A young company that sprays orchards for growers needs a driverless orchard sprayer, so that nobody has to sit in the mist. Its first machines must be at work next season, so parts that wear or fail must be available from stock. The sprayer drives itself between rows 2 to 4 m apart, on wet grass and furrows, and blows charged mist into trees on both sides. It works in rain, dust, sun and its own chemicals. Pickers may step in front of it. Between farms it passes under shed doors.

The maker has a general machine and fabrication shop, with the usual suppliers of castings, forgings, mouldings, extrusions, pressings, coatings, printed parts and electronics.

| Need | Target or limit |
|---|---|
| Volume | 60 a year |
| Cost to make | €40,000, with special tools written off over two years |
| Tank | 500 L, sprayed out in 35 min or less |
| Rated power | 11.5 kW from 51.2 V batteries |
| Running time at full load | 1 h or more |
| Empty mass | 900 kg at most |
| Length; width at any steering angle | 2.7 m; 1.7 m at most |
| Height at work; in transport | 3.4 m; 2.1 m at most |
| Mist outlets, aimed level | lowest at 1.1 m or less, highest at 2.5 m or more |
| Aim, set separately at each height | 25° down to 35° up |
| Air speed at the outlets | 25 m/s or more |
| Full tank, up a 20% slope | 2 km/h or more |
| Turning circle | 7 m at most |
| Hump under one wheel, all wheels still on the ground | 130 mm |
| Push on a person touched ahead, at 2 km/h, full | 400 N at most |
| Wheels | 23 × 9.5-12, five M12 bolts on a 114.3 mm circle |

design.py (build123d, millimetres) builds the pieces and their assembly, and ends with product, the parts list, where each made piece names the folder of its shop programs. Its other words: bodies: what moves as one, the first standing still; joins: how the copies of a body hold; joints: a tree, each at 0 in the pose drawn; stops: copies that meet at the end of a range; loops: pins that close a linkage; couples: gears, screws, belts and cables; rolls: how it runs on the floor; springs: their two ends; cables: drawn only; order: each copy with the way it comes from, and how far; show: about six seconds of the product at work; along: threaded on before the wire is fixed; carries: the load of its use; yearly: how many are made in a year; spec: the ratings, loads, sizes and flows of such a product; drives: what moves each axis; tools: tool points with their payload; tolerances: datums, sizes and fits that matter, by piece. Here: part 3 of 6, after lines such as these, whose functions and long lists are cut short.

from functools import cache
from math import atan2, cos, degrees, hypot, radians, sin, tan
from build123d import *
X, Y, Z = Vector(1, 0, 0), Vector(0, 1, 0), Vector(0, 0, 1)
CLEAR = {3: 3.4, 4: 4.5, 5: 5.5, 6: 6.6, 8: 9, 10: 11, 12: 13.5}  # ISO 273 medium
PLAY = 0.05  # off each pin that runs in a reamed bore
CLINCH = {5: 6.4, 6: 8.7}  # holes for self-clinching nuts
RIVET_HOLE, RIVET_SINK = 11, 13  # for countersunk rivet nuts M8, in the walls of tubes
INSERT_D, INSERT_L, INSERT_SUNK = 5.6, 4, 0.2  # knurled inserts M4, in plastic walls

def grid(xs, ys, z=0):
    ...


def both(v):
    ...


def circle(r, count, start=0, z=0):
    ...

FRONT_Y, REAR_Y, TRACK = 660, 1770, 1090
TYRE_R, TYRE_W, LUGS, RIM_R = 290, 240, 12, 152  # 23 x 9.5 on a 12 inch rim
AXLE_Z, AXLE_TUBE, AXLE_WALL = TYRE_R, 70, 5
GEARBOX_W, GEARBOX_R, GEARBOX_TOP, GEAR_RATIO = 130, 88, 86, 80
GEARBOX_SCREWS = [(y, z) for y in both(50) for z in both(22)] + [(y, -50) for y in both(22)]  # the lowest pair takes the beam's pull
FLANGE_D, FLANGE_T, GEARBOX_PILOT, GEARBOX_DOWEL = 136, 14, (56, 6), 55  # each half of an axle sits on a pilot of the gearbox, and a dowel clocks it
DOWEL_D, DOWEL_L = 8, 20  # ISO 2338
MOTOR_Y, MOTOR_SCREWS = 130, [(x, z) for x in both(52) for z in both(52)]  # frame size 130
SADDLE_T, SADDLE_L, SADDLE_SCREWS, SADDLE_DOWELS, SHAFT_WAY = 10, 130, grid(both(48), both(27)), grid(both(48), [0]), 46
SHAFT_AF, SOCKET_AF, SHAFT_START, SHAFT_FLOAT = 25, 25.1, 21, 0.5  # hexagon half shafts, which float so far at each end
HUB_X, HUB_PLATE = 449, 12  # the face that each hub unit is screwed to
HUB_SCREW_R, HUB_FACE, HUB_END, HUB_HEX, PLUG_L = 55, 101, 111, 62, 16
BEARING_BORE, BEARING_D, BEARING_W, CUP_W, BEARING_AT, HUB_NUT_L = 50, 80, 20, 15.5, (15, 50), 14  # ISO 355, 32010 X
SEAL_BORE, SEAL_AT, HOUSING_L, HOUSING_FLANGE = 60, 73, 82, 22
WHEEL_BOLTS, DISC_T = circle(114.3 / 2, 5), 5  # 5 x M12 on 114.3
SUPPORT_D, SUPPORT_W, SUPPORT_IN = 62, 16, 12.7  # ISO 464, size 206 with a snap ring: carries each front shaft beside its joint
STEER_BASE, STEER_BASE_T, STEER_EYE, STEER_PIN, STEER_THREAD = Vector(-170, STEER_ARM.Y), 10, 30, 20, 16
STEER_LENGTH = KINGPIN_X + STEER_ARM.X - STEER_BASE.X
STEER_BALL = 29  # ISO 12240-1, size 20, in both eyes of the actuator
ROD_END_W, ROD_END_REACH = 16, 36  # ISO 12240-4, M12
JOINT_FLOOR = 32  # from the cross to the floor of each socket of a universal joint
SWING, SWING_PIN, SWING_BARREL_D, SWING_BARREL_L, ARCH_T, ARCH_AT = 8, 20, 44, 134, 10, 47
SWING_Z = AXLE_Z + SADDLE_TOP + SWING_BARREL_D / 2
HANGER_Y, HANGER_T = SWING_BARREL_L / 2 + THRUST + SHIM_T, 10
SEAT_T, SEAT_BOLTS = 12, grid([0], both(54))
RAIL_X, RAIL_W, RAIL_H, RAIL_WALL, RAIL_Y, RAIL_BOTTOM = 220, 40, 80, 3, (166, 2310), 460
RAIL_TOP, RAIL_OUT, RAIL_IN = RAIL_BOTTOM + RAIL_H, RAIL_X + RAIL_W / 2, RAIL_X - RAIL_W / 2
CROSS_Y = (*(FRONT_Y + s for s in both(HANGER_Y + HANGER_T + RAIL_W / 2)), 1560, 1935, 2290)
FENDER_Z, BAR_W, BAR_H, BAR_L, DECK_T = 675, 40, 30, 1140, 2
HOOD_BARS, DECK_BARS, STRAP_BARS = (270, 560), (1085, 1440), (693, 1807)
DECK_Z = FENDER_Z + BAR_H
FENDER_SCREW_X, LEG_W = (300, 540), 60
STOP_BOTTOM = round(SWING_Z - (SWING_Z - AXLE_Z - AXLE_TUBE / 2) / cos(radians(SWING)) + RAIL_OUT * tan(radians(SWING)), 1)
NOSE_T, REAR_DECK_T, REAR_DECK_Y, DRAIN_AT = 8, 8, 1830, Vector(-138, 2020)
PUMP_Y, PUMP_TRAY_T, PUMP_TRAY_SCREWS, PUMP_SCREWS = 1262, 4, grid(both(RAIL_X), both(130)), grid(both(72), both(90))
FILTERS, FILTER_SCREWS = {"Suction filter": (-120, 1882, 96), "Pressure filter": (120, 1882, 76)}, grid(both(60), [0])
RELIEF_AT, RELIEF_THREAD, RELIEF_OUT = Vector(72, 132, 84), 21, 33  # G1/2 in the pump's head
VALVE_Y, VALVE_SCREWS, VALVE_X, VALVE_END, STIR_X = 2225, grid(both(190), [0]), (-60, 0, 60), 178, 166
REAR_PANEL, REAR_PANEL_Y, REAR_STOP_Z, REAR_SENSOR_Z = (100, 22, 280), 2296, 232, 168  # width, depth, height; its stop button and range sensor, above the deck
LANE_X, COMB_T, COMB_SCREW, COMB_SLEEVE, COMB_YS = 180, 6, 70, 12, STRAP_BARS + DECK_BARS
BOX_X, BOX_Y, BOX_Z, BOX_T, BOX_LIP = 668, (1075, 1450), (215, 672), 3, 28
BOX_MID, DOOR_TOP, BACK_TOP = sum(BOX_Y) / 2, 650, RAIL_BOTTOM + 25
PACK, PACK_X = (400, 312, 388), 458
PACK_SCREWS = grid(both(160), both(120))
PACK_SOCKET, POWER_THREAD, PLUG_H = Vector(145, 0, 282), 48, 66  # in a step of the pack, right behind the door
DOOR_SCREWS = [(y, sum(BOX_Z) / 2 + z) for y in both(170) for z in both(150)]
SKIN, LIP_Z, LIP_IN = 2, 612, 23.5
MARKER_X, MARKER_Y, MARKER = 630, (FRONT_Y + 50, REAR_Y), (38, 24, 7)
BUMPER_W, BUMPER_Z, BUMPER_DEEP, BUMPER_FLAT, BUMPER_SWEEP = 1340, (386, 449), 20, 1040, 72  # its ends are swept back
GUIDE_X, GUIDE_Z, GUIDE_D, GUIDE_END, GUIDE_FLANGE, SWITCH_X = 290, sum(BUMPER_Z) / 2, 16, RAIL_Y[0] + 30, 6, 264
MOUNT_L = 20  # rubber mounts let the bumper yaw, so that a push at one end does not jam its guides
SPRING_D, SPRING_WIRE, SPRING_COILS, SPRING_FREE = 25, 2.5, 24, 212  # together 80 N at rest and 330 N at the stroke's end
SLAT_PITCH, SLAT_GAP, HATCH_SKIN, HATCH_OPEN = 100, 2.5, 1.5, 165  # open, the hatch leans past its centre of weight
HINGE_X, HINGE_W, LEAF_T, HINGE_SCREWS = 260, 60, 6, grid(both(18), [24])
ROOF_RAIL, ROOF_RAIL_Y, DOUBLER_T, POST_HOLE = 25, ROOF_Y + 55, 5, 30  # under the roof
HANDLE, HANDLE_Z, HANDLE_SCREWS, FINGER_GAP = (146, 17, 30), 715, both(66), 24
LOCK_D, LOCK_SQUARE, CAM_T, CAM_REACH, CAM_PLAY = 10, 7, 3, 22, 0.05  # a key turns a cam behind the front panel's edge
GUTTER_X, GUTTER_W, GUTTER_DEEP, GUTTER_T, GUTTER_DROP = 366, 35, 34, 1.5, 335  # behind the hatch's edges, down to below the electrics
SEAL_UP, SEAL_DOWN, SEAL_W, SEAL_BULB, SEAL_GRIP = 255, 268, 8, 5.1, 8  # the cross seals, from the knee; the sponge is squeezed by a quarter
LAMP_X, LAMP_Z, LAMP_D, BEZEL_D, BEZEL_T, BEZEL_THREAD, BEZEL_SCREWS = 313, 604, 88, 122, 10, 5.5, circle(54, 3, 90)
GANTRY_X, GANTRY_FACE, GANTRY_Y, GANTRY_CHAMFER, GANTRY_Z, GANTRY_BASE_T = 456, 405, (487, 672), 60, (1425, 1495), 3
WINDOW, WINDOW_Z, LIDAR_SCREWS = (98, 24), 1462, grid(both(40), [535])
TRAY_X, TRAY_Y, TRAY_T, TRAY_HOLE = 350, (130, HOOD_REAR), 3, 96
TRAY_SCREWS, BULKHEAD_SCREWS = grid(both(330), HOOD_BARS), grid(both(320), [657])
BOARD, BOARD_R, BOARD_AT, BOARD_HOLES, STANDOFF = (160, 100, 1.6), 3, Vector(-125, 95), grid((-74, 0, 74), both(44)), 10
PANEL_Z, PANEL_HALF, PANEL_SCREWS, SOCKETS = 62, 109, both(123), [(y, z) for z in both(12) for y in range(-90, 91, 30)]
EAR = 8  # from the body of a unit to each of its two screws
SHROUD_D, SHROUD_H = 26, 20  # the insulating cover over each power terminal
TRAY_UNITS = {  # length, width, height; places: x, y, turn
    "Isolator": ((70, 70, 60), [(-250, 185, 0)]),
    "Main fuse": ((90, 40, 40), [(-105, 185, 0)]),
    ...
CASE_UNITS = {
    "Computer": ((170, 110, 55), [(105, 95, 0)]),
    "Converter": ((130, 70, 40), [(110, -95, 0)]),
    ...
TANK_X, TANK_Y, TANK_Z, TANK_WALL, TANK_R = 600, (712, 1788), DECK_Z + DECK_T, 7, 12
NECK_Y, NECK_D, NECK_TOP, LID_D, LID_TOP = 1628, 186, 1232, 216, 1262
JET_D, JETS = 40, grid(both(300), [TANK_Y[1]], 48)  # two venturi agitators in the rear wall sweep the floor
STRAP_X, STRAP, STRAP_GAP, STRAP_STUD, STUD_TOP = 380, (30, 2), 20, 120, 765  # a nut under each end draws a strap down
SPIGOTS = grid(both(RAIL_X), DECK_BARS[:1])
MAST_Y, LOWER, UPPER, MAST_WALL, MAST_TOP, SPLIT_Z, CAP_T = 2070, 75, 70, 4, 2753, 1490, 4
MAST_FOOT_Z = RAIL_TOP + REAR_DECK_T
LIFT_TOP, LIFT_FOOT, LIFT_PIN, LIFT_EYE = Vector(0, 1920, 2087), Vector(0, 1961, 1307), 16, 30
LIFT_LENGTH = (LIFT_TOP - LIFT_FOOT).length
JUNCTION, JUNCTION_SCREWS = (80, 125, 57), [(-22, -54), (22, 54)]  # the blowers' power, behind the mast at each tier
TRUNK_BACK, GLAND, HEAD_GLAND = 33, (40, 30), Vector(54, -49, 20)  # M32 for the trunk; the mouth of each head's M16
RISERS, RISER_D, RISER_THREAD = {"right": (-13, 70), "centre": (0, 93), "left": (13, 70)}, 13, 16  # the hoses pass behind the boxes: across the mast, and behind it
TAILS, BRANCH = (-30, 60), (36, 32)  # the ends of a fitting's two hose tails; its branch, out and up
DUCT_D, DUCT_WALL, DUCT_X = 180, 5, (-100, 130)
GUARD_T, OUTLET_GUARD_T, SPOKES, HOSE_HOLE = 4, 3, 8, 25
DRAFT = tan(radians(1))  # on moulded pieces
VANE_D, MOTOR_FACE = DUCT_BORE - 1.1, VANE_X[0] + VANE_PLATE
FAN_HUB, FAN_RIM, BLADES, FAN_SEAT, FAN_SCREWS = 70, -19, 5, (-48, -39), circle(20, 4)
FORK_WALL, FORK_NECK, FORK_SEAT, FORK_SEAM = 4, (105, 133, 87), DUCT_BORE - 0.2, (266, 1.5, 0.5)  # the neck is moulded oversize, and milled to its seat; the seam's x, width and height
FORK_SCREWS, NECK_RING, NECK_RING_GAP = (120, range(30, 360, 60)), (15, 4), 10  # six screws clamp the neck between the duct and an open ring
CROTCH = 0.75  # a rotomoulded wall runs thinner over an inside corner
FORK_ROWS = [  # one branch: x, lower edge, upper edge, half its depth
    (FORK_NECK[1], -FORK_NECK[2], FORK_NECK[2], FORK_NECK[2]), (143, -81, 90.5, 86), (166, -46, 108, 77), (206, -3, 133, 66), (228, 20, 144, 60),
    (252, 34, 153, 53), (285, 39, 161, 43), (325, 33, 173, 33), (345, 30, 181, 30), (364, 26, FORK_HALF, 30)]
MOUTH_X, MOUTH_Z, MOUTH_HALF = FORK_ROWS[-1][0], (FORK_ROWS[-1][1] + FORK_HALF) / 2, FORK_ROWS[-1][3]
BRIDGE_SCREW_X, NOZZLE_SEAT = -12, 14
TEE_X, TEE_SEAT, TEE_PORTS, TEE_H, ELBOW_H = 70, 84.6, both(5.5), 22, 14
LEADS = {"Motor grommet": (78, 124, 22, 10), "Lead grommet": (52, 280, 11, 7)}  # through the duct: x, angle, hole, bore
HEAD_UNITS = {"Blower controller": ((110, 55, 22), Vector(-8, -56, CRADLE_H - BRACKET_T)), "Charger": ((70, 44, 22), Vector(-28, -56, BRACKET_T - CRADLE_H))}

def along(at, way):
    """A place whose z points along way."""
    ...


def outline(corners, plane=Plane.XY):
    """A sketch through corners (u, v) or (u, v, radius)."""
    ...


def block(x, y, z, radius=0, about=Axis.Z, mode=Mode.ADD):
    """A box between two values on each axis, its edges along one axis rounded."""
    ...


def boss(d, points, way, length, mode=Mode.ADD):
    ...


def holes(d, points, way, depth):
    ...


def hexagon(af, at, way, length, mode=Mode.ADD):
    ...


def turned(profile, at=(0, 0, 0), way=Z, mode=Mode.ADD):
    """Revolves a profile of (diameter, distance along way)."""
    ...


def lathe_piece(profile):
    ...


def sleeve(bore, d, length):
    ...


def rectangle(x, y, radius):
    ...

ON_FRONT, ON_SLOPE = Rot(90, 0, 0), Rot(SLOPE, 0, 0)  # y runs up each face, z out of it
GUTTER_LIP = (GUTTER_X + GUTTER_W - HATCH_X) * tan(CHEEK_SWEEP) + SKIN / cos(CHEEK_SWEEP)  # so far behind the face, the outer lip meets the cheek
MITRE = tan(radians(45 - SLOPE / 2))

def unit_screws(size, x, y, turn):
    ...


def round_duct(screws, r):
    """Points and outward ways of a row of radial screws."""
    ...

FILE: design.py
def fork_form(wall=0, past=0):
    """The fork's outside, or with wall its inside; both ends run on by past."""
    rows, (start, neck, _) = FORK_ROWS, FORK_NECK
    slope = lambda k, i: (rows[min(k + 1, len(rows) - 1)][i] - rows[max(k - 1, 0)][i]) / (rows[min(k + 1, len(rows) - 1)][0] - rows[max(k - 1, 0)][0]) * (k > 0)
    with BuildPart() as branch:
        for k, (x, low, high, half) in enumerate(rows):
            low, high, half = low + wall * hypot(1, CROTCH * slope(k, 1)), high - wall * hypot(1, slope(k, 2)), half - wall * hypot(1, slope(k, 3))
            with BuildSketch(Plane((x, 0, (low + high) / 2), x_dir=Z, z_dir=X)):
                Ellipse((high - low) / 2 + 0.001, half)
        loft()
        if not wall:
            x, wide, high = FORK_SEAM
            girth = section(branch.part, Plane.YZ.offset(x + wide / 2), mode=Mode.PRIVATE).bounding_box()
            with BuildSketch(Plane((x, 0, girth.center().Z), x_dir=Z, z_dir=X)):
                Ellipse(girth.size.Z / 2 + high, girth.size.Y / 2 + high)
            extrude(amount=wide)
        if past:
            extrude(branch.faces().filter_by(Plane.YZ).sort_by(Axis.X)[-1], amount=past)
        extrude(branch.faces().filter_by(Plane.YZ).sort_by(Axis.X)[0], amount=neck - start + past)
        split(bisect_by=Plane.XY)
        mirror(about=Plane.XY)
    return branch.part


@cache
def make_fork():
    with BuildPart() as part:
        add(fork_form())
        add(fork_form(FORK_WALL, 1), mode=Mode.SUBTRACT)
        turned([(FORK_SEAT, FORK_NECK[0]), (DUCT_D, FORK_NECK[0]), (DUCT_D, DUCT_X[1]), (FORK_SEAT, DUCT_X[1])], way=X, mode=Mode.SUBTRACT)
        for at, way in round_duct(FORK_SCREWS, FORK_NECK[2] + 1):
            holes(CLEAR[5], [at], -way, 2 * FORK_WALL)
        holes(INSERT_D, [(MOUTH_X + BRIDGE_SCREW_X, -2 * MOUTH_HALF, z) for z in both(MOUTH_Z)], Y, 4 * MOUTH_HALF)
    return part.part


def make_neck_ring():
    """Open, so that it follows the neck's moulded bore."""
    (wide, t), r = NECK_RING, FORK_NECK[2] - FORK_WALL
    with BuildPart() as part:
        with BuildSketch(Plane.XY.rotated((NECK_RING_GAP / 2, 0, 0))), Locations((FORK_SCREWS[0], r - t / 2)):
            Rectangle(wide, t)
        revolve(axis=Axis.X, revolution_arc=360 - NECK_RING_GAP)
        for at, way in round_duct(FORK_SCREWS, r):
            holes(5, [at], -way, 2 * t)
    return part.part


BRIDGE_IN, BRIDGE_T, BRIDGE_X, VENT_D, BRIDGE_VENTS = MOUTH_HALF + 0.2, 3.2, (-20, 25), 8, grid([9], both(18))


def bridge_moulding():
    """Spans a mouth, and insulates its nozzle; about the mouth's middle, where the mould parts."""
    wedge = lambda y, out: [(x, y - out * DRAFT * abs(x)) for x in (BRIDGE_X[0], 0, BRIDGE_X[1])]
    with BuildPart() as part:
        with BuildSketch(Plane.XZ):
            with BuildLine():
                ThreePointArc((0, -45), (BRIDGE_X[1], 0), (0, 45))
                Polyline((0, 45), (BRIDGE_X[0], 9), (BRIDGE_X[0], -9), (0, -45))
            make_face()
        extrude(amount=BRIDGE_IN + BRIDGE_T, both=True)
        extrude(outline(wedge(BRIDGE_IN + BRIDGE_T, 1) + wedge(BRIDGE_IN, -1)[::-1]), amount=50, both=True, mode=Mode.INTERSECT)
        mirror(about=Plane.XZ)
        extrude(outline([(0, -2), (NOZZLE_SEAT, -1.7), (NOZZLE_SEAT, 1.7), (0, 2)], Plane.XZ), amount=BRIDGE_IN + 1, both=True)
        turned([(0, 0), (20, 0), (19.4, NOZZLE_SEAT), (0, NOZZLE_SEAT)], way=X)
        turned([(0, 0), (12.3, 0), (12.8, NOZZLE_SEAT), (0, NOZZLE_SEAT)], way=X, mode=Mode.SUBTRACT)
    return part.part


def make_nozzle_bridge():
    outside = BRIDGE_IN + BRIDGE_T
    with BuildPart() as part:
        add(bridge_moulding())
        holes(VENT_D, [(p.X, -outside, p.Y) for p in BRIDGE_VENTS], Y, 2 * outside)
        holes(CLEAR[4], [(BRIDGE_SCREW_X, -outside, 0)], Y, 2 * outside)
    return part.part


# Standard parts. Every screw that has no lock nut goes in with medium threadlocker.

HEADS = {  # across, high, key
    "Cap screw": {3: (5.5, 3, 2.5), 4: (7, 4, 3), 5: (8.5, 5, 4), 6: (10, 6, 5), 8: (13, 8, 6), 10: (16, 10, 8), 12: (18, 12, 10)},
    "Button screw": {4: (7.6, 2.2, 2.5), 5: (9.5, 2.75, 3), 6: (10.5, 3.3, 4), 8: (14, 4.4, 5)},
    "Bolt": {8: (13, 5.3, 0), 10: (16, 6.4, 0), 12: (18, 7.5, 0)},
}
NUTS = {"Lock nut": {5: (8, 6.2), 8: (13, 9.2), 10: (16, 11.4), 12: (18, 14.4)}, "Thin nut": {12: (18, 6), 16: (24, 8)}}
WASHERS = {4: (4.3, 9, 0.8), 8: (8.4, 16, 1.6), 10: (10.5, 20, 2), 12: (13, 24, 2.5)}


def make_screw(kind, d, length):
    wide, high, key = HEADS[kind][d]
    with BuildPart() as part:
        turned([(0, 0), (d, 0), (d, 0.5 - length), (d - 1, -length), (0, -length)])
        if kind == "Bolt":
            hexagon(wide, (0, 0, 0), Z, high)
        else:
            turned([(0, 0), (wide, 0), (wide, high * (0.15 if kind == "Button screw" else 0.9)), (wide * (0.5 if kind == "Button screw" else 0.9), high), (0, high)])
            hexagon(key, (0, 0, high), -Z, high * 0.55, Mode.SUBTRACT)
    return part.part


def make_tapping_screw(length):
    return lathe_piece([(0, 3.4), (5.2, 3.4), (8, 2), (8, 0), (4.2, 0), (4.2, 3.4 - length), (0.8, -length), (0, -length)])


def nut(d, af, high):
    with BuildPart() as part:
        hexagon(af, (0, 0, 0), Z, high)
        holes(d, [(0, 0, 0)], Z, high)
    return part.part


def make_nut(kind, d):
    return nut(d, *NUTS[kind][d])


def make_washer(d):
    return sleeve(*WASHERS[d])


def make_dowel():
    return lathe_piece([(0, 0), (6.4, 0), (8, 0.8), (8, 19.2), (6.4, 20), (0, 20)])


def make_clip():
    with BuildPart() as part:
        add(sleeve(12, 23, 1.3))
        block((0, 12), both(5), (0, 1.3), mode=Mode.SUBTRACT)
    return part.part


def make_clinch_nut(d):
    wide, high = {5: (8.7, 2), 6: (11, 4)}[d]
    return lathe_piece([(d, -0.9), (CLINCH[d], -0.9), (CLINCH[d], 0), (wide, 0), (wide, high), (d, high)])


def make_rivet_nut():
    """As set in a wall; z points into the tube."""
    t = RAIL_WALL
    return lathe_piece([(9, 0), (RIVET_SINK, 0), (RIVET_HOLE, 1), (RIVET_HOLE, t), (14, t), (14, t + 2), (RIVET_HOLE, t + 2), (RIVET_HOLE, 15), (8, 15), (8, 6), (9, 6)])


def make_insert():
    return sleeve(4, INSERT_D, INSERT_L)


def make_grease_nipple():
    with BuildPart() as part:
        turned([(0, -5.5), (6, -5.5), (6, 0), (4.6, 3), (4.6, 6), (6.5, 7.5), (6.5, 8.5), (4, 10.5), (0, 10.5)])
        hexagon(7, (0, 0, 0), Z, 3)
    return part.part


def make_comb_sleeve():
    """Takes the screw's squeeze off the plastic."""
    return sleeve(WASHERS[8][0], COMB_SLEEVE - 0.2, COMB_T)


def make_strap_stud():
    return lathe_piece([(0, 0), (8, 0), (8, -STRAP_STUD), (0, -STRAP_STUD)])


def make_bumper_mount():
    high = MOUNT_L
    return lathe_piece([(6, 0), (SPRING_D, 0), (SPRING_D, high), (6, high), (6, high + 10), (0, high + 10), (0, 8), (6, 8)])


def make_clamp_nut():
    return lathe_piece([(8, -2.2), (10.58, -2.2), (10.58, 0), (13, 0), (13, 5.5), (8, 5.5)])


def make_stud(d, length):
    return lathe_piece([(0, 0), (d, 0), (d, length - 0.6), (d - 1.2, length), (0, length)])


def make_standoff():
    return sleeve(3, 4.2, STANDOFF)


def make_shoulder_screw():
    with BuildPart() as part:
        turned([(0, 14), (30, 14), (30, 0), (STEER_PIN - PLAY, 0), (STEER_PIN - PLAY, -STEER_EYE), (STEER_THREAD, -STEER_EYE), (STEER_THREAD, -STEER_EYE - 22), (0, -STEER_EYE - 22)])
        hexagon(10, (0, 0, 14), -Z, 8, Mode.SUBTRACT)
    return part.part


def make_star_knob():
    with BuildPart() as part:
        turned([(0, -15), (8, -15), (8, 0), (14, 0), (16, 12), (40, 14), (40, 22), (34, 25), (0, 25)])
        holes(12, circle(23, 6), Z, 25)
    return part.part


# Bought drive parts

def make_bearing_cup():
    """Its thick side at z = 0."""
    return lathe_piece([(67.1, 0), (BEARING_D, 0), (BEARING_D, CUP_W), (67.1 + 7 * CUP_W / BEARING_W, CUP_W)])


def make_bearing_cone():
    return lathe_piece([(BEARING_BORE, 0), (67, 0), (74, BEARING_W), (BEARING_BORE, BEARING_W)])


def make_support_outer():
    """Its snap ring bears on z = 0; the balls are a rib in a groove."""
    low, high, mid = -SUPPORT_IN, SUPPORT_W - SUPPORT_IN, SUPPORT_W / 2 - SUPPORT_IN
    return lathe_piece([(42.05, low), (SUPPORT_D - 2, low), (SUPPORT_D, low + 1), (SUPPORT_D, 0), (67.7, 0), (67.7, 1.7), (SUPPORT_D, 1.7), (SUPPORT_D, high), (42.05, high),
                        (42.05, mid + 4.05), (50.05, mid + 4.05), (50.05, mid - 4.05), (42.05, mid - 4.05)])


def make_support_inner():
    low, high, mid = -SUPPORT_IN, SUPPORT_W - SUPPORT_IN, SUPPORT_W / 2 - SUPPORT_IN
    with BuildPart() as part:
        turned([(0, low), (42, low), (42, mid - 4), (50, mid - 4), (50, mid + 4), (42, mid + 4), (42, high), (0, high)])
        hexagon(SOCKET_AF, Z * low, Z, SUPPORT_W, Mode.SUBTRACT)
    return part.part


def make_hub_seal():
    return lathe_piece([(SEAL_BORE, 0), (63, 0), (64, 6), (77, 6), (77, 0), (BEARING_D, 0), (BEARING_D, 8), (SEAL_BORE + 1, 8)])


def make_dirt_seal():
    """Turns with the joint, and wipes the knuckle's web at z = 0. It is drawn into both, which stretch it and bend its lip."""
    return lathe_piece([(43, 7), (52, 7), (54, 3.4), (49, 3), (57, 1.6), (57, -0.6), (52, -0.6), (43, 2.5)])


def make_hub_nut():
    with BuildPart() as part:
        add(sleeve(BEARING_BORE, 70, HUB_NUT_L))
        with PolarLocations(35, 4):
            Box(5, 6, 2 * HUB_NUT_L, mode=Mode.SUBTRACT)
    return part.part


def make_hub_plug():
    with BuildPart() as part:
        turned([(0, -PLUG_L), (33, -PLUG_L), (33, 0), (39, 0), (39, 4), (0, 4)])
        hexagon(17, (0, 0, 4), -Z, 8, Mode.SUBTRACT)
    return part.part


def make_gearbox():
    """Its input points along y. Its case is the middle of the axle's beam."""
    half, (pilot, proud) = GEARBOX_W / 2, GEARBOX_PILOT
    side = [(2 * GEARBOX_R - 3, 0.6), (2 * GEARBOX_R, 0.6), (2 * GEARBOX_R, 8), (2 * GEARBOX_R - 14, 14), (140, 44), (FLANGE_D, half),
            (pilot - 0.03, half), (pilot - 0.03, half + proud - 1), (pilot - 2, half + proud), (0, half + proud)]
    with BuildPart() as part:
        turned([(d, -x) for d, x in side[::-1]] + side, way=X)
        boss(120, [(0, 0, 0)], Y, MOTOR_Y)
        block(both(half), (MOTOR_Y - 16, MOTOR_Y), both(half), 10, Axis.Y)
        block(both(half - 2), both(ARCH_AT + ARCH_T), (30, GEARBOX_R + 1), 8)
        split(bisect_by=Plane.XY.offset(GEARBOX_TOP), keep=Keep.BOTTOM)
        holes(45.1, [(-half - proud, 0, 0)], X, GEARBOX_W + 2 * proud)
        holes(30.1, [(0, 0, 0)], Y, MOTOR_Y)
        holes(40.1, [(0, 44.9, 0)], Y, 15.2)
        holes(110, [(0, MOTOR_Y, 0)], -Y, 4)
        holes(8, [(x, MOTOR_Y, z) for x, z in MOTOR_SCREWS], -Y, 16)
        holes(12, [p + Z * GEARBOX_TOP for p in SADDLE_SCREWS], -Z, 28)
        holes(DOWEL_D, [p + Z * GEARBOX_TOP for p in SADDLE_DOWELS], -Z, DOWEL_L / 2)
        for s in both(1):
            holes(60.1, [X * s * 0.5], X * s, 19.6)
            holes(10, [(s * half, y, z) for y, z in GEARBOX_SCREWS], X * -s, 20)
            holes(DOWEL_D, [(s * half, 0, GEARBOX_DOWEL)], X * -s, DOWEL_L / 2)
    return part.part


def make_gearbox_output():
    with BuildPart() as part:
        turned([(0, 0.2), (40, 0.2), (40, 0.6), (60, 0.6), (60, 20), (45, 20), (45, GEARBOX_W / 2 - 1), (0, GEARBOX_W / 2 - 1)])
        hexagon(SOCKET_AF, (0, 0, SHAFT_START - SHAFT_FLOAT), Z, GEARBOX_W / 2, Mode.SUBTRACT)
    return part.part


def make_gearbox_input():
    with BuildPart() as part:
        turned([(0, 30.2), (30, 30.2), (30, 45), (40, 45), (40, 60), (30, 60), (30, MOTOR_Y - 4), (0, MOTOR_Y - 4)])
        holes(22, [(0, 0, MOTOR_Y)], -Z, 46)
        block(both(3), (8.5, 12), (MOTOR_Y - 46, MOTOR_Y - 10))  # key
    return part.part


def make_traction_motor():
    """From its flange, z to the rear."""
    with BuildPart() as part:
        block(both(65), both(65), (0, 12), 10)
        turned([(0, -3), (110, -3), (110, 12), *[(d, z + k) for z in range(20, 150, 14) for d, k in ((110, 0), (124, 1), (124, 6), (110, 7))], (110, 165), (0, 165)])
        block(both(25), (50, 74), (100, 150), 5, Axis.Y)  # plug
        turned([(0, -3), (25.1, -3), (25.1, 25), (62, 25), (62, 140), (25.1, 140), (25.1, 165), (0, 165)], mode=Mode.SUBTRACT)
        holes(CLEAR[8], [(x, y, 0) for x, y in MOTOR_SCREWS], Z, 12)
    return part.part


def make_traction_rotor():
    with BuildPart() as part:
        turned([(0, -44), (22, -44), (22, -3), (25, -3), (25, 26), (61, 26), (61, 139), (25, 139), (25, 203), (10, 203), (10, 220), (0, 220)])
        block(both(3), (8.5, 12), (-44, -9), mode=Mode.SUBTRACT)  # keyseat
    return part.part


def make_traction_brake():
    return lathe_piece([(26, 165), (118, 165), (118, 201), (110, 205), (26, 205)])


def make_traction_encoder():
    return lathe_piece([(11, 205), (58, 205), (58, 226), (54, 228), (0, 228), (0, 221), (11, 221)])


def make_joint_yoke():
    """Half of a universal joint, about its cross: the socket points along z, the pins along x."""
    with BuildPart() as part:
        turned([(0, 26), (24, 26), (44, JOINT_FLOOR + 2), (44, 60), (0, 60)])
        block(both(33), both(11), (26, 35), 4, Axis.Y)
        for s in both(1):
            block((s * 25, s * 33), both(11), (0, 30))
            boss(22, [(s * 25, 0, 0)], X * s, 8)
        holes(14.05, [(-33, 0, 0)], X, 66)
        hexagon(SOCKET_AF, (0, 0, JOINT_FLOOR), Z, 30, Mode.SUBTRACT)
    return part.part


def make_joint_cross():
    with BuildPart() as part:
        for way in (X, Y):
            boss(14, [way * -32], way, 64)
            boss(17 + way.X, [way * -24.9], way, 49.8)
    return part.part


def make_rod_end():
    """Its shank points along x."""
    with BuildPart() as part:
        boss(32, [(0, 0, -6)], Z, 12)
        boss(12, [(12, 0, 0)], X, 42)
        Sphere(11.05, mode=Mode.SUBTRACT)
    return part.part


def make_rod_end_ball():
    with BuildPart() as part:
        Sphere(11)
        block(both(12), both(12), both(ROD_END_W / 2), mode=Mode.INTERSECT)
        holes(12.05, [(0, 0, -12)], Z, 24)
    return part.part


def eye(at, wide):
    """The eye of an actuator, for a pin along z."""
    boss(LIFT_PIN + 18, [(at, 0, -wide / 2)], Z, wide)
    holes(LIFT_PIN, [(at, 0, -wide)], Z, 2 * wide)


def ball_eye(at):
    """An eye with a spherical bearing, which takes up the errors of two screwed pins."""
    boss(44, [(at, 0, -7)], Z, 14)
    with Locations(X * at):
        Sphere(STEER_BALL / 2 + PLAY, mode=Mode.SUBTRACT)


def make_steering_ball():
    """With its two collars."""
    half = STEER_EYE / 2 - 0.1
    with BuildPart() as part:
        Sphere(STEER_BALL / 2)
        boss(STEER_PIN + 3.5, [Z * -half], Z, 2 * half)
        holes(STEER_PIN, [Z * -half], Z, 2 * half)
    return part.part


def make_steering_actuator():
    """About its rear eye; the rod runs out along x."""
    with BuildPart() as part:
        block((16, 40), both(14), both(7))
        block((38, 105), (-96, 30), both(35), 16, Axis.X)
        block((105, 400), both(25), both(25), 6, Axis.X)
        boss(64, [(105, -61, 0)], X, 140)
        ball_eye(0)
        holes(24.1, [(400, 0, 0)], -X, 300)
    return part.part


def make_steering_rod():
    with BuildPart() as part:
        boss(24, [(200, 0, 0)], X, STEER_LENGTH - 217)
        ball_eye(STEER_LENGTH)
    return part.part


def make_fold_actuator():
    """About its upper eye; the rod runs out along x, the motor lies toward +y."""
    with BuildPart() as part:
        boss(28, [(10, 0, 0)], X, 30)
        boss(38, [(30, 0, 0)], X, 150)
        block((175, 325), (-26, 76), both(32), 6, Axis.X)
        boss(44, [(325, 0, 0)], X, 120)
        boss(54, [(325, 48, 0)], X, 112)
        eye(0, LIFT_EYE)
        holes(25.1, [(445, 0, 0)], -X, 375)
    return part.part


def make_fold_rod():
    with BuildPart() as part:
        boss(25, [(330, 0, 0)], X, LIFT_LENGTH - 340)
        eye(LIFT_LENGTH, LIFT_EYE + LOWER - UPPER)
    return part.part


@cache
def make_tyre():
    """Its axis along x."""
    half = TYRE_W / 2
    carcass = [(RIM_R, 106), (170, 106), (200, half - 4), (232, half - 5), (254, half - 20), (266, 50)]
    lining = [(RIM_R - 1, 94), (172, 94), (202, half - 14), (230, half - 15), (246, half - 26), (256, 48)]
    tread = [(214, 100), (222, half), (268, half), (280, half - 14), (TYRE_R, 44)]
    lug = [(-14, -66), (-14, -40), (54, 16), (half + 5, 62), (half + 5, 22), (60, -18)]
    section = lambda rows: outline([(w, r) for r, w in rows] + [(-w, r) for r, w in rows[::-1]])
    with BuildPart() as part:
        for k in range(2 * LUGS):
            plane = Plane(Rot(180 * k / LUGS, 0, 0)).offset(205)
            extrude(outline([(w * (-1) ** k, along_tread) for w, along_tread in lug], plane), amount=100, dir=plane.z_dir)
        revolve(section(tread), Axis.X, mode=Mode.INTERSECT)
        revolve(section(carcass), Axis.X)
        revolve(section(lining), Axis.X, mode=Mode.SUBTRACT)
    return part.part


def make_rim():
    """About the wheel's middle, z outward."""
    d, seat = 2 * RIM_R, HUB_X + HUB_FACE - TRACK / 2
    with BuildPart() as part:
        turned([(d + 28, 106), (d + 30, 116), (d + 22, 116), (d - 6, 108), (d - 6, 60), (d - 30, 45), (d - 30, -45), (d - 6, -60), (d - 6, -108), (d + 22, -116), (d + 30, -116),
                (d + 28, -106), (d, -106), (d, -59), (d - 24, -44), (d - 24, 44), (d, 59), (d, 106)])
        turned([(60.2, seat), (160, seat), (d - 60, seat + 26), (d - 28, seat + 26), (d - 28, seat + 26 + DISC_T), (d - 62, seat + 26 + DISC_T), (158, seat + DISC_T), (60.2, seat + DISC_T)])
        holes(13, [p + Z * seat for p in WHEEL_BOLTS], Z, DISC_T)
    return part.part


# Bought blower and liquid parts

def make_blower_motor():
    face = MOTOR_FACE
    with BuildPart() as part:
        turned([(12.1, face - 2), (20, face - 2), (20, face), (56, face), (56, 60), (24, 78), (0, 78), (0, 60), (12.1, 60), (12.1, 50), (27, 50), (27, face + 12), (12.1, face + 12)], way=X)
        holes(4, [(face, p.X, p.Y) for p in FAN_SCREWS], X, 9)
    return part.part


def make_blower_shaft():
    nut, seat = FAN_SEAT
    with BuildPart() as part:
        turned([(0, nut - 14), (8, nut - 14), (8, seat), (12, seat), (12, 2.5), (26, 2.5), (26, 49.5), (12, 49.5), (12, 59), (0, 59)], way=X)
        block((nut - 14, seat), both(5), (3.1, 5), mode=Mode.SUBTRACT)
    return part.part


def make_nozzle():
    """About its shoulder, z along the jet."""
    with BuildPart() as part:
        turned([(3, -34), (6, -34), (6, -22), (12, -22), (12, 0), (18, 0), (18, 5), (8, 12), (1.2, 12), (1.2, 8), (3, 8)])
    return part.part


def make_hose_tee():
    """Inside the duct, about its shoulder; its stem goes out through the wall."""
    with BuildPart() as part:
        turned([(0, -14), (12, -14), (12, 0), (15, 0), (15, 7), (0, 7)])
        block(both(6), both(11.5), (6, TEE_H), 5.5)
    return part.part


def make_hose_elbow():
    """On the tee's stem, outside the duct; its port points along y."""
    with BuildPart() as part:
        turned([(12, 0), (17, 0), (17, ELBOW_H + 8), (0, ELBOW_H + 8), (0, 10), (12, 10)])
        boss(14, [(0, 6.5, ELBOW_H)], Y, 5)
    return part.part


def head_unit(name):
    length, wide, high = HEAD_UNITS[name][0]
    with BuildPart() as part:
        block(both(length / 2), both(wide / 2), (0, high), 5)
        holes(4, grid(both(length / 2 - 10), [0]), Z, 9)
    return part.part


def make_blower_controller():
    return head_unit("Blower controller")


def make_charger():
    return head_unit("Charger")


def make_tier_junction():
    """The trunk ends on its studs, between two glands, and a fuse feeds each head; z points to the rear."""
    wide, high, deep = JUNCTION
    with BuildPart() as part:
        block(both(wide / 2), both(high / 2), (0, deep), 5)
        for s in both(1):
            boss(GLAND[0], [(0, s * high / 2, TRUNK_BACK)], Y * s, GLAND[1])
            boss(20, [(s * wide / 2, HEAD_GLAND.Y, HEAD_GLAND.Z)], X * s, HEAD_GLAND.X - wide / 2)
        holes(CLEAR[5], [(*p, 0) for p in JUNCTION_SCREWS], Z, 4)
        holes(11, [(*p, 4) for p in JUNCTION_SCREWS], Z, deep)
    return part.part

def hose_fitting(*branches, last=False):
    """About its shoulder on the bracket. Each branch swivels, and has a tap."""
    top = [(0, 42)] if last else [(9, 42), (9, TAILS[1]), (0, TAILS[1])]
    with BuildPart() as part:
        turned([(0, TAILS[0]), (9, TAILS[0]), (9, -8), (RISER_THREAD, -8), (RISER_THREAD, 0), (22, 0), (22, 42), *top])
        for s in branches:
            boss(15, [Z * BRANCH[1]], X * s, BRANCH[0])
            block((s * 15, s * 31), both(2), (BRANCH[1], BRANCH[1] + 17), 1.5)
    return part.part


def make_hose_union():
    return hose_fitting()


def make_riser_tee():
    return hose_fitting(1)


def make_end_elbow():
    return hose_fitting(1, last=True)


def make_end_tee():
    return hose_fitting(-1, 1, last=True)


def make_pump():
    """Its motor lies toward -y."""
    with BuildPart() as part:
        block(both(84), both(104), (0, 6), 8)
        block(both(45), both(85), (6, 40))
        boss(120, [(0, -160, 84)], Y, 200)
        boss(70, [(0, 40, 84)], Y, 30)
        boss(130, [(0, 105, 84)], Y, 55)
        boss(110, [(0, 60, 84)], Y, 45)
        boss(30, [(x, 160, 110) for x in both(36)], Y, 20)
        boss(34, [RELIEF_AT], -X, 20)
        holes(RELIEF_THREAD, [RELIEF_AT], -X, 16)
        holes(CLEAR[8], PUMP_SCREWS, Z, 6)
    return part.part


def make_relief_valve():
    """About its shoulder; its outlet points along x."""
    with BuildPart() as part:
        turned([(0, -14), (RELIEF_THREAD, -14), (RELIEF_THREAD, 0), (34, 0), (34, 50), (26, 54), (26, 80), (0, 80)])
        boss(20, [Z * RELIEF_OUT], X, 36)
    return part.part


def line_filter(name, ports):
    d = FILTERS[name][2]
    with BuildPart() as part:
        block(both(70), both(18), (0, 5), 6)
        turned([(0, 0), (d - 10, 0), (d - 10, 80), (d, 82), (d, 104), (d - 12, 106), (d - 20, 205, 14), (0, 205)])
        for x, way in ports:
            boss(34, [(x, 0, 45)], way, d / 2 + 12)
        holes(CLEAR[6], FILTER_SCREWS, Z, 5)
    return part.part


def make_suction_filter():
    return line_filter("Suction filter", [(-18, -Y), (18, -Y), (-18, Y)])


def make_pressure_filter():
    return line_filter("Pressure filter", [(0, -Y), (0, Y)])


def make_valve_block():
    """Flow meter, three section valves and the regulator in a row; the agitators are fed from ahead of them."""
    with BuildPart() as part:
        block(both(VALVE_END + 22), both(25), (0, 5), 6)
        block(both(VALVE_END), both(26), (5, 70), 10, Axis.X)
        boss(18, grid(both(STIR_X), [0], 70), Z, 14)
        for x in (*VALVE_X, 125):
            block((x - 26, x + 26), both(36), (70, 150), 8)
        boss(50, [(-125, 0, 70)], Z, 50)
        boss(22, grid(VALVE_X, [0], 150), Z, 14)
        holes(CLEAR[6], VALVE_SCREWS, Z, 5)
    return part.part


def make_tank_fitting():
    """Spin welded to the tank's floor at z = 0."""
    return lathe_piece([(19, 6), (24.8, 6), (24.8, 0), (56, 0), (56, -8), (36, -10), (36, -32), (19, -32)])


def make_return_fitting():
    """Its check valve, drawn shut, keeps the tank from running back."""
    return lathe_piece([(19, 6), (24.8, 6), (24.8, 0), (56, 0), (56, -8), (36, -10), (36, -32), (14, -32), (14, -14), (0, -14), (0, -10), (19, -10)])


def make_agitator():
    """Spin welded to the tank's wall at z = 0. Its jet draws the tank's liquid in through two windows, and out of the venturi."""
    d = JET_D - 0.2
    with BuildPart() as part:
        turned([(8, -32), (16, -32), (16, -10), (64, -8), (64, 0), (d, 0), (d, 46), (22, 62), (34, 120), (30, 120), (15, 62), (32, 44), (32, 12), (14, 12), (7, 34), (2.5, 34), (2.5, 28), (8, 10)])
        holes(24, [(-d / 2, 0, 28)], X, d)
    return part.part


def make_level_sensor():
    return lathe_piece([(0, 6), (24.8, 6), (24.8, 0), (56, 0), (56, -8), (30, -10), (30, -45), (0, -45)])


def make_lid_ring():
    """Sits on the tank's neck at z = 0."""
    return lathe_piece([(NECK_D + 0.2, -22), (LID_D - 4, -22), (LID_D - 4, -14), (200, -14), (200, 14), (NECK_D - 12, 14), (NECK_D - 12, 4), (NECK_D - 20, 4), (NECK_D - 20, 0), (NECK_D + 0.2, 0)])


def make_strainer():
    return lathe_piece([(0, -150), (130, -150), (160, 4), (NECK_D - 13, 4), (NECK_D - 13, LID_TOP - NECK_TOP - 4), (NECK_D - 17, LID_TOP - NECK_TOP - 4), (NECK_D - 17, 7), (156, 7), (126, -148), (0, -148)])


def make_tank_lid():
    top = LID_TOP - NECK_TOP
    with BuildPart() as part:
        turned([(200, -12), (LID_D, -12), (LID_D, top - 2), (LID_D - 4, top), (0, top), (0, top - 4), (180, top - 4), (180, 14), (200, 14)])
    return part.part


# Bought electrics

def make_battery_pack():
    """About the middle of its floor; +x is the end at the door."""
    length, wide, high = PACK
    with BuildPart() as part:
        block(both(length / 2), both(wide / 2), (0, high), 10)
        block((PACK_SOCKET.X - 55, length / 2), both(70), (PACK_SOCKET.Z - 4, high), mode=Mode.SUBTRACT)
        turned([(0, -4), (60, -4), (60, 0), (POWER_THREAD, 0), (POWER_THREAD, 16), (0, 16)], PACK_SOCKET)
        for y in both(90):
            block((length / 2 - 20, length / 2), (y - 45, y + 45), (high / 2, high / 2 + 30), 8, Axis.X, Mode.SUBTRACT)  # hand holds
        holes(8, PACK_SCREWS, Z, 16)
    return part.part


def make_battery_plug():
    return lathe_piece([(POWER_THREAD, 0), (58, 0), (58, 24), (48, 26), (44, PLUG_H), (0, PLUG_H), (0, 18), (POWER_THREAD, 18)])


def make_charge_socket():
    """With its cap on."""
    return lathe_piece([(0, -44), (42, -44), (42, -16), (POWER_THREAD, -16), (POWER_THREAD, 0), (62, 0), (62, 4), (54, 4), (54, 6), (58, 6), (58, 22), (54, 24), (0, 24)])


def make_socket_nut():
    return nut(POWER_THREAD, 55, 7)


def make_unit(name):
    """A cased unit on two ears, with its fins, and a cover over each terminal."""
    length, wide, high = {**TRAY_UNITS, **CASE_UNITS}[name][0]
    with BuildPart() as part:
        block(both(length / 2 + 2 * EAR), both(min(wide / 2, 20)), (0, 4), 4)
        block(both(length / 2), both(wide / 2), (0, high), 4)
        if name in ("Inverter", "Pump driver", "Computer", "Converter"):
            with Locations((0, 0, high)), GridLocations(0, 12, 1, int(wide / 12) - 1):
                Box(length - 50, 7, 20, mode=Mode.SUBTRACT)
        if name in TRAY_UNITS:
            for p in grid(both((length - SHROUD_D) / 2), [0], high):
                turned([(0, 0), (SHROUD_D - 1, 0), (SHROUD_D - 2, SHROUD_H, 2), (0, SHROUD_H)], p)
        if name == "Isolator":
            block(both(5), both(28), (high, high + 26), 4)
        holes(CLEAR[5], unit_screws((length,), 0, 0, 0), Z, 4)
    return part.part


def make_socket_panel():
    """Fourteen keyed M12 sockets; z points out of the box."""
    with BuildPart() as part:
        block(both(PANEL_HALF + 24), both(32), (0, 4), 6)
        block(both(PANEL_HALF), both(23), (-14, 0), 4)
        boss(16, [(u, v, 4) for u, v in SOCKETS], Z, 14)
        holes(CLEAR[5], grid(PANEL_SCREWS, [0]), Z, 4)
    return part.part


def grommet(hole, t):
    return lathe_piece([(hole - 10, -2), (hole + 8, -2), (hole + 8, 0), (hole, 0), (hole, t), (hole + 8, t), (hole + 8, t + 2), (hole - 10, t + 2)])


def make_tray_grommet():
    return grommet(TRAY_HOLE, TRAY_T)


def make_roof_grommet():
    """Its cone is pushed up through the roof, and snaps out inside the post."""
    d, t = POST_HOLE, SKIN
    return lathe_piece([(d - 10, -2), (d + 8, -2), (d + 8, 0), (d, 0), (d, t), (d + 2, t), (d - 1, t + 3), (d - 10, t + 3)])


def make_gantry_grommet():
    return grommet(POST_HOLE, GANTRY_BASE_T)


def make_hose_grommet():
    """Its cone is pushed through the outlet guard, and snaps out behind it."""
    d, t = HOSE_HOLE, OUTLET_GUARD_T
    return lathe_piece([(d - 10, -3), (d - 1, -3), (d + 2, 0), (d, 0), (d, t), (d + 8, t), (d + 8, t + 2), (d - 10, t + 2)])


def duct_grommet(name):
    """About the duct's outside, z outward."""
    hole, bore = LEADS[name][2:]
    inside = -DUCT_WALL - hole / 24
    return lathe_piece([(bore, 1.5), (hole + 4, 1.5), (hole + 4, 0), (hole, 0), (hole, inside), (hole + 1.4, inside), (hole, inside - 2), (bore, inside - 2)])


def make_lead_grommet():
    return duct_grommet("Lead grommet")


def make_motor_grommet():
    """Split, so that it goes round the lead after the plug has passed the hole."""
    return duct_grommet("Motor grommet")


def make_headlamp():
    with BuildPart() as part:
        turned([(0, -48), (60, -48), (LAMP_D - 0.5, -24), (LAMP_D - 0.5, 0), (LAMP_D + 7, 0), (LAMP_D + 7, 3), (LAMP_D - 0.5, 3), (LAMP_D - 0.5, 11), (LAMP_D - 8, 11), (LAMP_D - 10, 6), (70, 6), (66, 12), (0, 12)])
        with Locations((0, 0, 12)), GridLocations(20, 0, 2, 1):
            Box(4, 54, 6, mode=Mode.SUBTRACT)
    return part.part


def make_range_sensor():
    return lathe_piece([(0, -26), (18, -26), (18, 0), (25, 0), (25, 3), (22, 5), (12, 5), (12, 4), (0, 4)])


def make_camera():
    return lathe_piece([(0, -22), (18, -22), (18, 0), (25, 0), (25, 4), (16, 4), (15, 2), (0, 3)])


def make_sensor_nut():
    return nut(18, 24, 4)


def make_stop_button():
    return lathe_piece([(0, -48), (21, -48), (21, -16), (22, -16), (22, 0), (30, 0), (30, 8), (52, 9), (52, 15), (40, 20), (0, 22)])


def make_reset_switch():
    with BuildPart() as part:
        turned([(0, -44), (21, -44), (21, -16), (22, -16), (22, 0), (30, 0), (30, 8), (20, 10), (20, 16), (0, 16)])
        block(both(1), both(5), (8, 16), mode=Mode.SUBTRACT)
    return part.part


def make_sounder():
    return lathe_piece([(0, -8), (8, -8), (8, 0), (40, 0), (44, 14), (80, 18), (80, 30), (60, 34), (0, 34)])


def make_button_nut():
    return nut(22, 28, 6)


def make_bumper_switch():
    return lathe_piece([(0, 0), (12, 0), (12, 50), (0, 50)])


def make_switch_nut():
    return nut(12, 17, 4)


def make_hinge_leaf():
    """The fixed half of a friction hinge, about its pin."""
    half = HINGE_W / 2
    with BuildPart() as part:
        block(both(half), (0, 34), (-SKIN - 4, -SKIN))
        block(both(half), (14, 34), (-SKIN - LEAF_T, -SKIN))
        boss(10, [(-half, 0, 0)], X, HINGE_W)
        block(both(10.1), (-6, 7), (-7, 6), mode=Mode.SUBTRACT)
        boss(5, [(-half, 0, 0)], X, HINGE_W)
        holes(5, [p - Z * SKIN for p in HINGE_SCREWS], -Z, LEAF_T)
    return part.part


def make_hinge_flap():
    """The half on the hatch; y runs up the slope."""
    under = -SKIN - HATCH_SKIN
    with BuildPart() as part:
        block(both(HINGE_W / 2), (-34, -7), (under - 3, under))
        block(both(10), (-8, 0), (under - 2.5, under))
        boss(10, [(-10, 0, 0)], X, 20)
        holes(5, [(-10, 0, 0)], X, 20)
        holes(CLEAR[5], [(p.X, -p.Y, under) for p in HINGE_SCREWS], -Z, 3)
    return part.part


def make_hatch_handle():
    """A bow on three feet; the middle one houses the lock."""
    length, high, deep = HANDLE
    with BuildPart() as part:
        block(both(length / 2), both(high / 2), (0, deep), 3)
        for s in both(1):
            block((s * 9, s * (length / 2 - 13)), both(high / 2), (-5, FINGER_GAP), 4, Axis.Y, Mode.SUBTRACT)
        holes(LOCK_D + 0.1, [(0, 0, 0)], Z, deep)
        holes(LOCK_D + 2.1, [Z * 9.9], Z, 10.2)
        holes(4, grid(HANDLE_SCREWS, [0]), Z, 9)
    return part.part


CAM_Z = -SKIN - CAM_PLAY


def make_lock_barrel():
    deep = HANDLE[2]
    with BuildPart() as part:
        turned([(0, CAM_Z), (LOCK_D, CAM_Z), (LOCK_D, 10), (LOCK_D + 2, 10), (LOCK_D + 2, 20), (LOCK_D, 20), (LOCK_D, deep), (0, deep)])
        block(both(LOCK_SQUARE / 2), both(LOCK_SQUARE / 2), (CAM_Z - CAM_T + 0.2, CAM_Z), 0.5)
        block(both(0.8), both(3), (deep - 8, deep), mode=Mode.SUBTRACT)
        holes(4, [Z * (CAM_Z - CAM_T)], Z, 10)
    return part.part


def make_lock_cam():
    """A ramp on each side draws the hatch onto its seals."""
    with BuildPart() as part:
        extrude(outline(rectangle(both(8), (-CAM_REACH, 8), 6)), amount=CAM_T, dir=-Z)
        block(both(LOCK_SQUARE / 2 + 0.1), both(LOCK_SQUARE / 2 + 0.1), (-CAM_T, 0), mode=Mode.SUBTRACT)
        for s in both(1):
            extrude(outline([(s * 1.5, 0), (s * 8, 0), (s * 8, -2)], Plane.XZ.offset(7)), amount=CAM_REACH, dir=-Y, mode=Mode.SUBTRACT)
    return part.part


def seal_parts():
    """The edge seal and the slot that grips its lip: half the width, and the two depths behind the face."""
    return (SEAL_W / 2, (GUTTER_LIP - SEAL_BULB, GUTTER_LIP + SEAL_GRIP), Mode.ADD), (GUTTER_T / 2, (GUTTER_LIP, GUTTER_LIP + SEAL_GRIP), Mode.SUBTRACT)


def make_side_seal():
    """Runs over the knee. Both seals are drawn unsqueezed, into the hatch's skin."""
    past = (SEAL_W + GUTTER_T) / 2
    run = lambda deep: [Vector(0, deep, -SEAL_DOWN - past), Vector(0, deep, -deep * MITRE), (ON_SLOPE * Pos(0, SEAL_UP + past, -deep)).position]
    with BuildPart() as part:
        for half, (front, back), mode in seal_parts():
            extrude(outline([(p.Y, p.Z) for p in run(front) + run(back)[::-1]], Plane.YZ), amount=half, both=True, mode=mode)
    return part.part


def make_cross_seal():
    with BuildPart() as part:
        for half, (front, back), mode in seal_parts():
            block(both(GUTTER_X + (GUTTER_T - SEAL_W) / 2), both(half), (-front, -back), mode=mode)
    return part.part


def make_lidar():
    """About the middle of its window."""
    with BuildPart() as part:
        block(both(WINDOW[0] / 2), (0, 4), both(WINDOW[1] / 2), 2, Axis.Y)
        block(both(55), (SKIN, 62), (-18, GANTRY_Z[1] - SKIN - WINDOW_Z), 3)
        block(both(56), (0, 6), (GANTRY_Z[1] - SKIN - WINDOW_Z - 4, 40), mode=Mode.SUBTRACT)
        holes(4, [p + Vector(0, -GANTRY_Y[0], GANTRY_Z[1] - SKIN - WINDOW_Z) for p in LIDAR_SCREWS], -Z, 9)
    return part.part


def make_antenna():
    return lathe_piece([(0, -14), (12, -14), (12, 0), (72, 0), (72, 18), (56, 34), (0, 38)])


def make_beacon():
    return lathe_piece([(0, -14), (12, -14), (12, 0), (112, 0), (112, 8), (98, 12), (90, 112, 6), (0, 112)])


def make_marker_lamp():
    with BuildPart() as part:
        block(both(MARKER[0] / 2), both(MARKER[1] / 2), (0, MARKER[2]), 8)
    return part.part


def make_arch_light():
    with BuildPart() as part:
        block(both(125), both(5), (0, 3), 2)
        boss(7.8, [(0, 0, 0)], -Z, 4)  # guards its lead through the fender
    return part.part


# Where each copy goes, in the order of assembly

places, bodies, joins, order, joints, loops, couples, drives = {}, {"frame": []}, [], [], [], [], [], []


def listed(vector):
    return [round(v, 4) for v in vector]


class Bench:
    """A sub-assembly: where it lies in the product, the body that it belongs to, and its steps."""

    def __init__(self, name, at=Location(), body="frame", steps=None):
        self.name, self.at, self.body, self.steps = name, at, body, [] if steps is None else steps

    def moved(self, place, body=None):
        """The same steps, worked from another origin."""
        return Bench(self.name, self.at * place, body or self.body, self.steps)

    def point(self, *p):
        return (self.at * Pos(Vector(*p))).position

    def way(self, v):
        return self.point(v) - self.at.position

    def copy(self, piece, place=Location(), body=None, **joined):
        places.setdefault(piece, []).append(self.at * place)
        label = f"{piece}-{len(places[piece])}"
        bodies.setdefault(body or self.body, []).append(label)
        for kind, others in joined.items():
            joins.extend([label, other, kind] for other in ([others] if isinstance(others, str) else others))
        return label

    def step(self, labels, *moves):
        """The moves lead from the copies' place outward."""
        ways = [self.way(m) for m in moves]
        how = {"path": [listed(w) for w in ways]} if len(ways) > 1 else {"from": listed(ways[0].normalized()), "travel": round(ways[0].length, 1)} if ways else {}
        self.steps.append({"put": list(labels), **how})

    def put(self, piece, place=Location(), *moves, body=None, **joined):
        self.step([label := self.copy(piece, place, body, **joined)], *moves)
        return label

    def row(self, piece, points, way, *moves, body=None, **joined):
        """Copies whose z points along way; they come from there unless moves say otherwise."""
        self.step(labels := [self.copy(piece, along(p, way), body, **joined) for p in points], *(moves or [way * 30]))
        return labels

    def screws(self, piece, points, way, *onward, body=None, travel=None):
        return self.row(piece, points, way, way * (travel or float(piece.rpartition("x")[2]) + 4), *onward, body=body)

    def take(self, group, *moves):
        self.steps.append({"group": group.name, "steps": group.steps})
        self.step(["@" + group.name], *moves)

    def joint(self, name, on, moves, at, axis, kind="hinge", **more):
        joints.append({"name": name, "type": kind, "on": on, "moves": moves, "at": listed(self.point(at)), "axis": listed(self.way(axis)), **more})


def level(p, z):
    return Vector(Vector(p).X, Vector(p).Y, z)


def facing_side(s):
    """Turns what is drawn for the left side to the right side, about the upright axis."""
    return Rot(0, 0, 90 - 90 * s)


def frame_of(origin, x, z):
    return Plane(origin=origin, x_dir=x, z_dir=z).location


robot = Bench("robot", steps=order)
RAILS = {1: "Rail-1", -1: "Rail-2"}
BUMPERS = {"bumper": Location(), "rear bumper": Pos(0, sum(RAIL_Y), 0) * Rot(0, 0, 180)}  # the tail's is the nose's, turned round


def weld_frame():
    b = Bench("frame weldment")
    b.put("Rail", Pos(RAIL_X, RAIL_Y[0], RAIL_BOTTOM))
    members = [b.put("Cross member", frame_of((-RAIL_IN, y, RAIL_BOTTOM + RAIL_H / 2), Y, X), X * -60, weld=[*RAILS.values()]) for y in CROSS_Y]
    b.put("Rail", Pos(-RAIL_X, RAIL_Y[0], RAIL_BOTTOM), X * -60)
    b.put("Nose plate", Pos(0, RAIL_Y[0] - NOSE_T, GUIDE_Z), Y * -60, weld=[*RAILS.values()])
    tail = b.moved(BUMPERS["rear bumper"])
    plate = tail.put("Tail plate", Pos(0, RAIL_Y[0] - NOSE_T, GUIDE_Z), Y * -60, weld=[*RAILS.values(), members[-1]])
    for x in both(RAIL_X):
        tail.put("Bumper stop", frame_of((x, RAIL_Y[0] - NOSE_T, BUMPER_Z[1]), X, -Y), Y * -60, weld=plate)
    rear = b.put("Rear deck", Pos(0, MAST_Y, RAIL_TOP), Z * 60, weld=[*RAILS.values(), *members[-2:]])
    b.put("Rear panel", Pos(0, REAR_PANEL_Y, MAST_FOOT_Z), Z * 60, weld=rear)
    for member, y in zip(members, (-HANGER_Y - HANGER_T, HANGER_Y)):
        b.put("Hanger", Pos(0, FRONT_Y + y, SWING_Z), Z * -200, weld=member)
    for s, rail in RAILS.items():
        b.put("Swing stop", Pos(s * RAIL_X, FRONT_Y, STOP_BOTTOM), Z * -60, weld=rail)
        post = b.put("Axle post", Pos(s * RAIL_X, REAR_Y, AXLE_Z + AXLE_TUBE / 2 + 2 * SEAT_T), Z * -60, weld=rail)
        b.put("Post foot", Pos(s * RAIL_X, REAR_Y, AXLE_Z + AXLE_TUBE / 2 + SEAT_T), Z * -60, weld=post)
    bars, box_walls = {}, {}
    for piece, ys in (("Hood bar", HOOD_BARS), ("Deck bar", DECK_BARS), ("Strap bar", STRAP_BARS)):
        for y in ys:
            posts = [b.put("Deck post", Pos(s * RAIL_X, y, RAIL_TOP), Z * 60, weld=rail) for s, rail in RAILS.items()]
            bars[y] = (b.put(piece, Pos(0, y, FENDER_Z), Z * 60, weld=posts), posts)
    for k, (s, rail) in enumerate(RAILS.items()):
        box_walls[s] = walls = [b.put("Battery wall", frame_of((s * RAIL_OUT, y, sum(BOX_Z) / 2), X * s, Z * s * inward), X * s * 500, weld=[rail, bars[bar][1][k]]) for y, bar, inward in zip(BOX_Y, DECK_BARS, (1, -1))]
        corner = Pos(s * RAIL_OUT, BOX_MID, BOX_Z[0]) * facing_side(s)
        back = b.put("Battery back", corner, Z * -300, weld=[rail, *walls])
        b.put("Battery floor", corner, Z * -60, weld=[back, *walls])
    deck = b.put("Tank deck", Pos(0, 0, DECK_Z), Z * 60, weld=[bars[y][0] for y in DECK_BARS + STRAP_BARS])
    b.row("Tank spigot", [p + Z * TANK_Z for p in SPIGOTS], Z, weld=deck)
    for y in HOOD_BARS + STRAP_BARS:
        b.row("Rivet nut", grid([s * x for x in FENDER_SCREW_X for s in both(1)], [y], FENDER_Z), Z, Z * -30, stake=bars[y][0])
    for y in HOOD_BARS:
        b.row("Rivet nut", [p + Z * DECK_Z for p in TRAY_SCREWS if p.Y == y], -Z, Z * 30, stake=bars[y][0])
    for k, (s, rail) in enumerate(RAILS.items()):
        b.row("Rivet nut", [p + Vector(0, PUMP_Y, RAIL_BOTTOM) for p in PUMP_TRAY_SCREWS if p.X * s > 0], Z, Z * -30, stake=rail)
        for y in COMB_YS:
            foot = Vector(s * RAIL_X, y - BAR_W / 2, RAIL_TOP)
            b.row("Rivet nut", [foot + Z * COMB_SCREW], Y, Y * -30, stake=bars[y][1][k])
            b.put("Cable comb", frame_of(foot - Y * COMB_T * (s < 0), X * s, Y * -s), Y * -30)
            b.row("Comb sleeve", [foot + Z * COMB_SCREW], -Y)
            b.row("Washer M8", [foot + Vector(0, -COMB_T, COMB_SCREW)], -Y)
            b.screws("Button screw M8x25", [foot + Vector(0, -COMB_T - WASHERS[8][2], COMB_SCREW)], -Y)
        box = b.moved(Pos(0, BOX_MID, 0) * facing_side(s))
        for y, z in DOOR_SCREWS:
            box.row("Clinch nut M6", [(BOX_X - BOX_T, y, z)], -X, X * -10, Y * -y, press=box_walls[s][y * s > 0])
    robot.take(b)
